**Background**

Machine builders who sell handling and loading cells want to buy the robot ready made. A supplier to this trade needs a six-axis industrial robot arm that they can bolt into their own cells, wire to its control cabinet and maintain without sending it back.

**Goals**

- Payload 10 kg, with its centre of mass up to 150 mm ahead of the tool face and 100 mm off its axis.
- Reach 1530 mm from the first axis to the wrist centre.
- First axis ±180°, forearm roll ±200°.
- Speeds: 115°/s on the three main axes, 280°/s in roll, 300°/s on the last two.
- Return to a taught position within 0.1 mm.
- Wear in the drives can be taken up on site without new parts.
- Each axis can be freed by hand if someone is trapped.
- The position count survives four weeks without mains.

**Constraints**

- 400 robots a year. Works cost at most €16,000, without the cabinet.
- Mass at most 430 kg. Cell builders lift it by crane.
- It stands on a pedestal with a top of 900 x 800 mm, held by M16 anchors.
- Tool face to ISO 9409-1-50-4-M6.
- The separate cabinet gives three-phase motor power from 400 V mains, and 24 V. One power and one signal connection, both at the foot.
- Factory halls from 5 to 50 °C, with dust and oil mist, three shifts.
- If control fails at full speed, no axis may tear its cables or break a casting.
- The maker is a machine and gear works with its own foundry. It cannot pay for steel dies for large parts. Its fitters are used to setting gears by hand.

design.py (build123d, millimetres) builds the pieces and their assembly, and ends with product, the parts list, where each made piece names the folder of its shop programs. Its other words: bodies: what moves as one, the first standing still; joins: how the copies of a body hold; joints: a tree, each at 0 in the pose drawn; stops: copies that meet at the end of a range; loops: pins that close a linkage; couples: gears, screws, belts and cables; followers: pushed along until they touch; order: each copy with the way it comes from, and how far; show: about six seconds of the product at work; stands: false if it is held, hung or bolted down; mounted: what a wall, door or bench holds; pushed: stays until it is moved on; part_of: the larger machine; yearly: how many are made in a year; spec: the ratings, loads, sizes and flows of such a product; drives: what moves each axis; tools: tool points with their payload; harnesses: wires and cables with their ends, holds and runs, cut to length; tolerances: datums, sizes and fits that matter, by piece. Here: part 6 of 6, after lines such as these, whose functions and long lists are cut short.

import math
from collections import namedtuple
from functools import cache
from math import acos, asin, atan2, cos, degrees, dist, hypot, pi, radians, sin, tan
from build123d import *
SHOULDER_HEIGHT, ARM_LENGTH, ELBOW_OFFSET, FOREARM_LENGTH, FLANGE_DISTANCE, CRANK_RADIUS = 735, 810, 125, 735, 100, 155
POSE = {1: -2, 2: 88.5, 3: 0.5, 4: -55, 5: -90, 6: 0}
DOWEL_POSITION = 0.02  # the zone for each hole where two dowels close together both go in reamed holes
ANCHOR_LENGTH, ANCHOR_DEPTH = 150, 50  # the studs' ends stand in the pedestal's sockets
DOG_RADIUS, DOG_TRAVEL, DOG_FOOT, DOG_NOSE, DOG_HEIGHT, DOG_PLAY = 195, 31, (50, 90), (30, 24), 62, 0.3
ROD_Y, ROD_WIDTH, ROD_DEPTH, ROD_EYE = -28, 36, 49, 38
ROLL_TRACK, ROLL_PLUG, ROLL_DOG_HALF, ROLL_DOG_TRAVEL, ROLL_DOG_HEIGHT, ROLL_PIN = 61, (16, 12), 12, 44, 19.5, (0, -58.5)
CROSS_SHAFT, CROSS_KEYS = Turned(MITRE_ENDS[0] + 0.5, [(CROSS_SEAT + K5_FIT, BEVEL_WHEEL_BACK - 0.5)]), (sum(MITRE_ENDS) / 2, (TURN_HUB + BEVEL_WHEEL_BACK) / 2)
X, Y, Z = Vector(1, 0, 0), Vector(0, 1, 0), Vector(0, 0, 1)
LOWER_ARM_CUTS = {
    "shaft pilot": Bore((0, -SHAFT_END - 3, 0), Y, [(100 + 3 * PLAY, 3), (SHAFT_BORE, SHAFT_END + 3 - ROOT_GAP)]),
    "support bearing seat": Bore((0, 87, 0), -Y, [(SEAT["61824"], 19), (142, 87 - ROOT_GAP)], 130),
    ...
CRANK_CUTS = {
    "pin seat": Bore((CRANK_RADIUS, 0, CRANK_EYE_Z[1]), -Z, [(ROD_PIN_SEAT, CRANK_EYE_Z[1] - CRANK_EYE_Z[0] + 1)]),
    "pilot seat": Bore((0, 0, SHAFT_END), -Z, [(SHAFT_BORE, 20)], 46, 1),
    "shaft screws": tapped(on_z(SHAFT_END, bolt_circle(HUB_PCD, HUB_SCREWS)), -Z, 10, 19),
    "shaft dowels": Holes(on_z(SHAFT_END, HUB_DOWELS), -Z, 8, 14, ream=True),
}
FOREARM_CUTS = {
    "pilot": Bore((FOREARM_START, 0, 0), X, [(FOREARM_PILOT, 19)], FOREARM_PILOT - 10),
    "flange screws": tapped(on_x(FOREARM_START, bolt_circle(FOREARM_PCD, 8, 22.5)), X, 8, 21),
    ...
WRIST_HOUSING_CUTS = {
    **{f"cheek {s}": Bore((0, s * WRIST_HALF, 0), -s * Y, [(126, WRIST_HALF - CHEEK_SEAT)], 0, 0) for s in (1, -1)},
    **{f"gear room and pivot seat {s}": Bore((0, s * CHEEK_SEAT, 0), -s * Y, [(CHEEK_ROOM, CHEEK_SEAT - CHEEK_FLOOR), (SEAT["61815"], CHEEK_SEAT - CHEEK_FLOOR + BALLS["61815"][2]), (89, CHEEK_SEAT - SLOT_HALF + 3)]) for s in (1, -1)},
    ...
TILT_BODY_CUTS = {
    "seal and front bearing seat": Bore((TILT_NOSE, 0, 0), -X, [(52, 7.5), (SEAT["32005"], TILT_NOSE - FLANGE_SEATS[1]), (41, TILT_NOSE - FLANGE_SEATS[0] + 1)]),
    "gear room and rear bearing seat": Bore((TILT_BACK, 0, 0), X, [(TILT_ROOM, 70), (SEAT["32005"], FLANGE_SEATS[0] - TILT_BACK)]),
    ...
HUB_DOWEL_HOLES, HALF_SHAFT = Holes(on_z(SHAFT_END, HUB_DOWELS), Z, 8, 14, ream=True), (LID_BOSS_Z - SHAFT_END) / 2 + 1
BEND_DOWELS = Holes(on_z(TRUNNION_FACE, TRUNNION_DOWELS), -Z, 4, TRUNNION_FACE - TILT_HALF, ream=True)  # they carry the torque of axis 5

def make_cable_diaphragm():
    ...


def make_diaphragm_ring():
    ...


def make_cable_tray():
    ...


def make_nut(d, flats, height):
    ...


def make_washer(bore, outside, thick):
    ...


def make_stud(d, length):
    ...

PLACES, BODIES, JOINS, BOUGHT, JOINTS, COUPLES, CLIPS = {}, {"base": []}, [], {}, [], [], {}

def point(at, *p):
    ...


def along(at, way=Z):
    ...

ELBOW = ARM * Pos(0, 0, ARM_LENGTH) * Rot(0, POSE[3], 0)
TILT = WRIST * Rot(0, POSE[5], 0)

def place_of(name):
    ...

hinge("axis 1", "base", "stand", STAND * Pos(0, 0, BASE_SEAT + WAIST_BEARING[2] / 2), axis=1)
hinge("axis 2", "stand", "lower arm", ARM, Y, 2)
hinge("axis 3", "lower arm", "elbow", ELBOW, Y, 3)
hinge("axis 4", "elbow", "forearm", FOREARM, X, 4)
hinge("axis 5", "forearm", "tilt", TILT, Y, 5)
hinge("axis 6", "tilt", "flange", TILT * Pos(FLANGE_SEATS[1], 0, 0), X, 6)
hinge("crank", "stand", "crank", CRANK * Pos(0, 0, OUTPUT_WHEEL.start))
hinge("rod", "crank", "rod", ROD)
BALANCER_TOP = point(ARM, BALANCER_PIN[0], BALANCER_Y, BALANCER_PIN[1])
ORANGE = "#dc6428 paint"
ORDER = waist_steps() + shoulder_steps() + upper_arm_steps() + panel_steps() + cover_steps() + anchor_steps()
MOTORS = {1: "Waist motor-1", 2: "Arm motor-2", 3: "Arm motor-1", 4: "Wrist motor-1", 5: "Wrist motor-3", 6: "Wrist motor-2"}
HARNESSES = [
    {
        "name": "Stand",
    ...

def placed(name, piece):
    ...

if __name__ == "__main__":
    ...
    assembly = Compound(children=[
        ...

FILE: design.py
        *placed("Cable tray", make_cable_tray()),  # Cable tray
        *placed("Cable diaphragm", make_cable_diaphragm()),  # Cable diaphragm
        *placed("Diaphragm ring", make_diaphragm_ring()),  # Diaphragm ring
        *placed("Anchor stud", make_stud(16, ANCHOR_LENGTH)),  # Anchor stud
        *placed("Washer M16", make_washer(17, 30, 3)),  # Washer M16
        *placed("Nut M16", make_nut(16, 24, 14.8)),  # Nut M16
    ])

CAST, GEAR_STEEL, SHAFT_STEEL, ALUMINIUM = "aluminium A356", "case-hardening steel 16MnCr5", "alloy steel 42CrMo4", "aluminium 6061-T6"
MADE = {
    (CAST, ORANGE): ["Base", "Right upright", "Left upright", "Right gear lid", "Left gear lid", "Lower arm", "Parallel rod", "Elbow housing", "Rear cover", "Forearm", "Wrist housing"],
    ("ductile iron", ORANGE): ["Waist housing", "Waist floor", "Crank"],
    (SHAFT_STEEL, "ground steel"): ["Waist wheel", "Shoulder wheel", "Crank wheel", "Roll shaft", "Drive shaft", "Cross shaft", "Bend trunnion", "Hollow trunnion", "Rod pin", "Elbow stub", "Stop pin", "Balancer pin"],
    (SHAFT_STEEL, "blackened steel"): ["Tool flange", "Stop dog", "Roll dog"],
    (GEAR_STEEL, "ground steel"): ["Motor pinion", "First wheel", "First shaft", "Second wheel", "Second shaft", "Wrist pinion", "Roll wheel"],
    ("steel C45", "ground steel"): ["Roll flange", "Eccentric bush", "Cone spacer"],
    ("steel C45", "steel"): ["Rod spacer", "Crank pilot"],
    ("steel C45", ORANGE): ["Bearing carrier"],
    (ALUMINIUM, ORANGE): ["Tilting body", "Balancer bracket", "Motor ring", "Cheek cover", "Tilt cap"],
    (ALUMINIUM, "aluminium"): ["Motor plate", "Motor carrier", "Cable tube", "Roll gear lid"],
    ("aluminium 3003-H14", ORANGE): ["Motor cap"],
    ("aluminium 5052-H32", ORANGE): ["Hatch lid", "Arm lid", "Service lid"],
    ("steel DC01", "zinc steel"): ["Bottom plate"],
    ("mild steel S235", "zinc steel"): ["Connector plate", "Cable bracket", "Cable mast", "Stop guide", "Diaphragm ring"],
    ("stainless steel 304", "stainless steel"): ["Sync plate", "Waist scale", "Bush shim", "Lifting plate"],
    ("ABS", ORANGE): ["Right cover", "Left cover"],
    ("foam", "black rubber"): ["Cover seal"],
    ("acetal (POM)", "black plastic"): ["Elbow cap", "Pin cap", "Roll liner", "Liner bush"],
    ("HDPE", "white plastic"): ["Cable tray"],
    ("acetal (POM)", "white plastic"): ["Cable drum"],
    ("rubber NBR", "black rubber"): ["Cable diaphragm"],
    ("FR4", "green plastic"): ["Measuring board", "Brake board"],
}
PIECES = {name: {"folder": name.lower().replace(" ", "_"), "material": material, "finish": finish} for (material, finish), names in MADE.items() for name in names}


def drive(axis, rated, peak, speed, **more):
    piece, number = MOTORS[axis].split("-")
    return {"joint": f"axis {axis}", "by": [MOTORS[axis], f"{piece} {'shaft' if axis > 3 else 'rotor'}-{number}"], "rated": rated, "peak": peak, "speed": speed, "brake": True, **more}


def close_places(holes, **more):
    return {"features": [{"at": [round(v, 3) for v in Vector(mouth) + holes.way * holes.d], "position": DOWEL_POSITION, **more} for mouth in holes.mouths]}


def move(seconds, *angles):
    return {"move": {f"axis {axis}": angle - POSE[axis] for axis, angle in enumerate(angles, 1)}, "seconds": seconds}

product = {
    "name": "Six-axis parallel-rod industrial robot, 10 kg",
    "yearly": 400,
    "pieces": PIECES | BOUGHT,
    "bodies": BODIES,
    "joins": JOINS,
    "joints": JOINTS,
    "couples": COUPLES,
    "followers": [
        {"joint": "stop dog", "between": ["Stop dog-1", "Stop pin-1"], "pushed": True},
        {"joint": "roll dog", "between": ["Roll dog-1", next(pin for pin, seat, _ in JOINS if seat == "Roll flange-1")], "pushed": True},
    ],
    "stops": [
        *({"joint": "stop dog", "at": s * DOG_TRAVEL, "between": ["Stop dog-1", f"Stop block-{k}"]} for k, s in ((1, -1), (2, 1))),
        *({"joint": "roll dog", "at": s * ROLL_DOG_TRAVEL, "between": ["Roll dog-1", f"Stop plug-{k}"]} for k, s in ((1, -1), (2, 1))),
    ],
    "loops": [
        {"between": ["rod", "elbow"], "at": point(ELBOW, -CRANK_RADIUS, ROD_Y, 0), "axis": [0, 1, 0]},
        {"between": ["balancer rod", "lower arm"], "at": BALANCER_TOP, "axis": [0, 1, 0]},
        {"between": ["turn wheel", "cross shaft"], "at": point(place_of("Cross shaft-1"), 30, 0, CROSS_KEYS[1]), "axis": along(TILT, Y)},
    ],
    # Each range is the axis's own, and axes 1 to 5 meet buffers just beyond it; axis 6 winds up no cable and needs none.
    # The controller also keeps the wrist off the base where axes 2 and 3 both fold in.
    "drives": [
        drive(1, 620, 900, 115),
        drive(2, 820, 1400, 115),
        drive(3, 450, 600, 115, **{"with": "axis 2"}),
        drive(4, 48, 60, 280),
        drive(5, 48, 60, 300),
        drive(6, 24, 30, 300, **{"with": "axis 5"}),
    ],
    "tools": [{"on": "Tool flange-1", "at": point(TILT, FLANGE_DISTANCE, 0, 0), "payload_kg": 10}],
    "tolerances": {
        "Shoulder wheel": close_places(HUB_DOWEL_HOLES),
        "Lower arm": close_places(LOWER_ARM_CUTS["shaft dowels"], size="H8"),
        "Crank wheel": close_places(HUB_DOWEL_HOLES),
        "Crank": close_places(CRANK_CUTS["shaft dowels"], size="H8"),
        "Forearm": close_places(FOREARM_CUTS["wrist dowels"], size="H8"),
        "Wrist housing": close_places(WRIST_HOUSING_CUTS["dowels"]),
        "Tilting body": close_places(TILT_BODY_CUTS["trunnion dowels"], size="H8"),
        "Bend trunnion": close_places(BEND_DOWELS),
    },
    "harnesses": HARNESSES,
    "order": ORDER,
    "show": [
        move(1.0, -2, 60, 10, 0, 20, 0),
        move(1.2, 40, 0, 0, 0, 90, 90),
        move(1.2, 100, 45, 5, 0, 40, 180),
        move(1.4, 20, -20, -25, 150, 60, -60),
        move(1.6, *POSE.values()),
    ],
    "stands": False,
    "mounted": ["Base-1", "Anchor stud-1", "Anchor stud-2", "Anchor stud-3"],
    "part_of": "robot cell, on a pedestal",
    "spec": {"grams": 360000, "volts": 400},
}
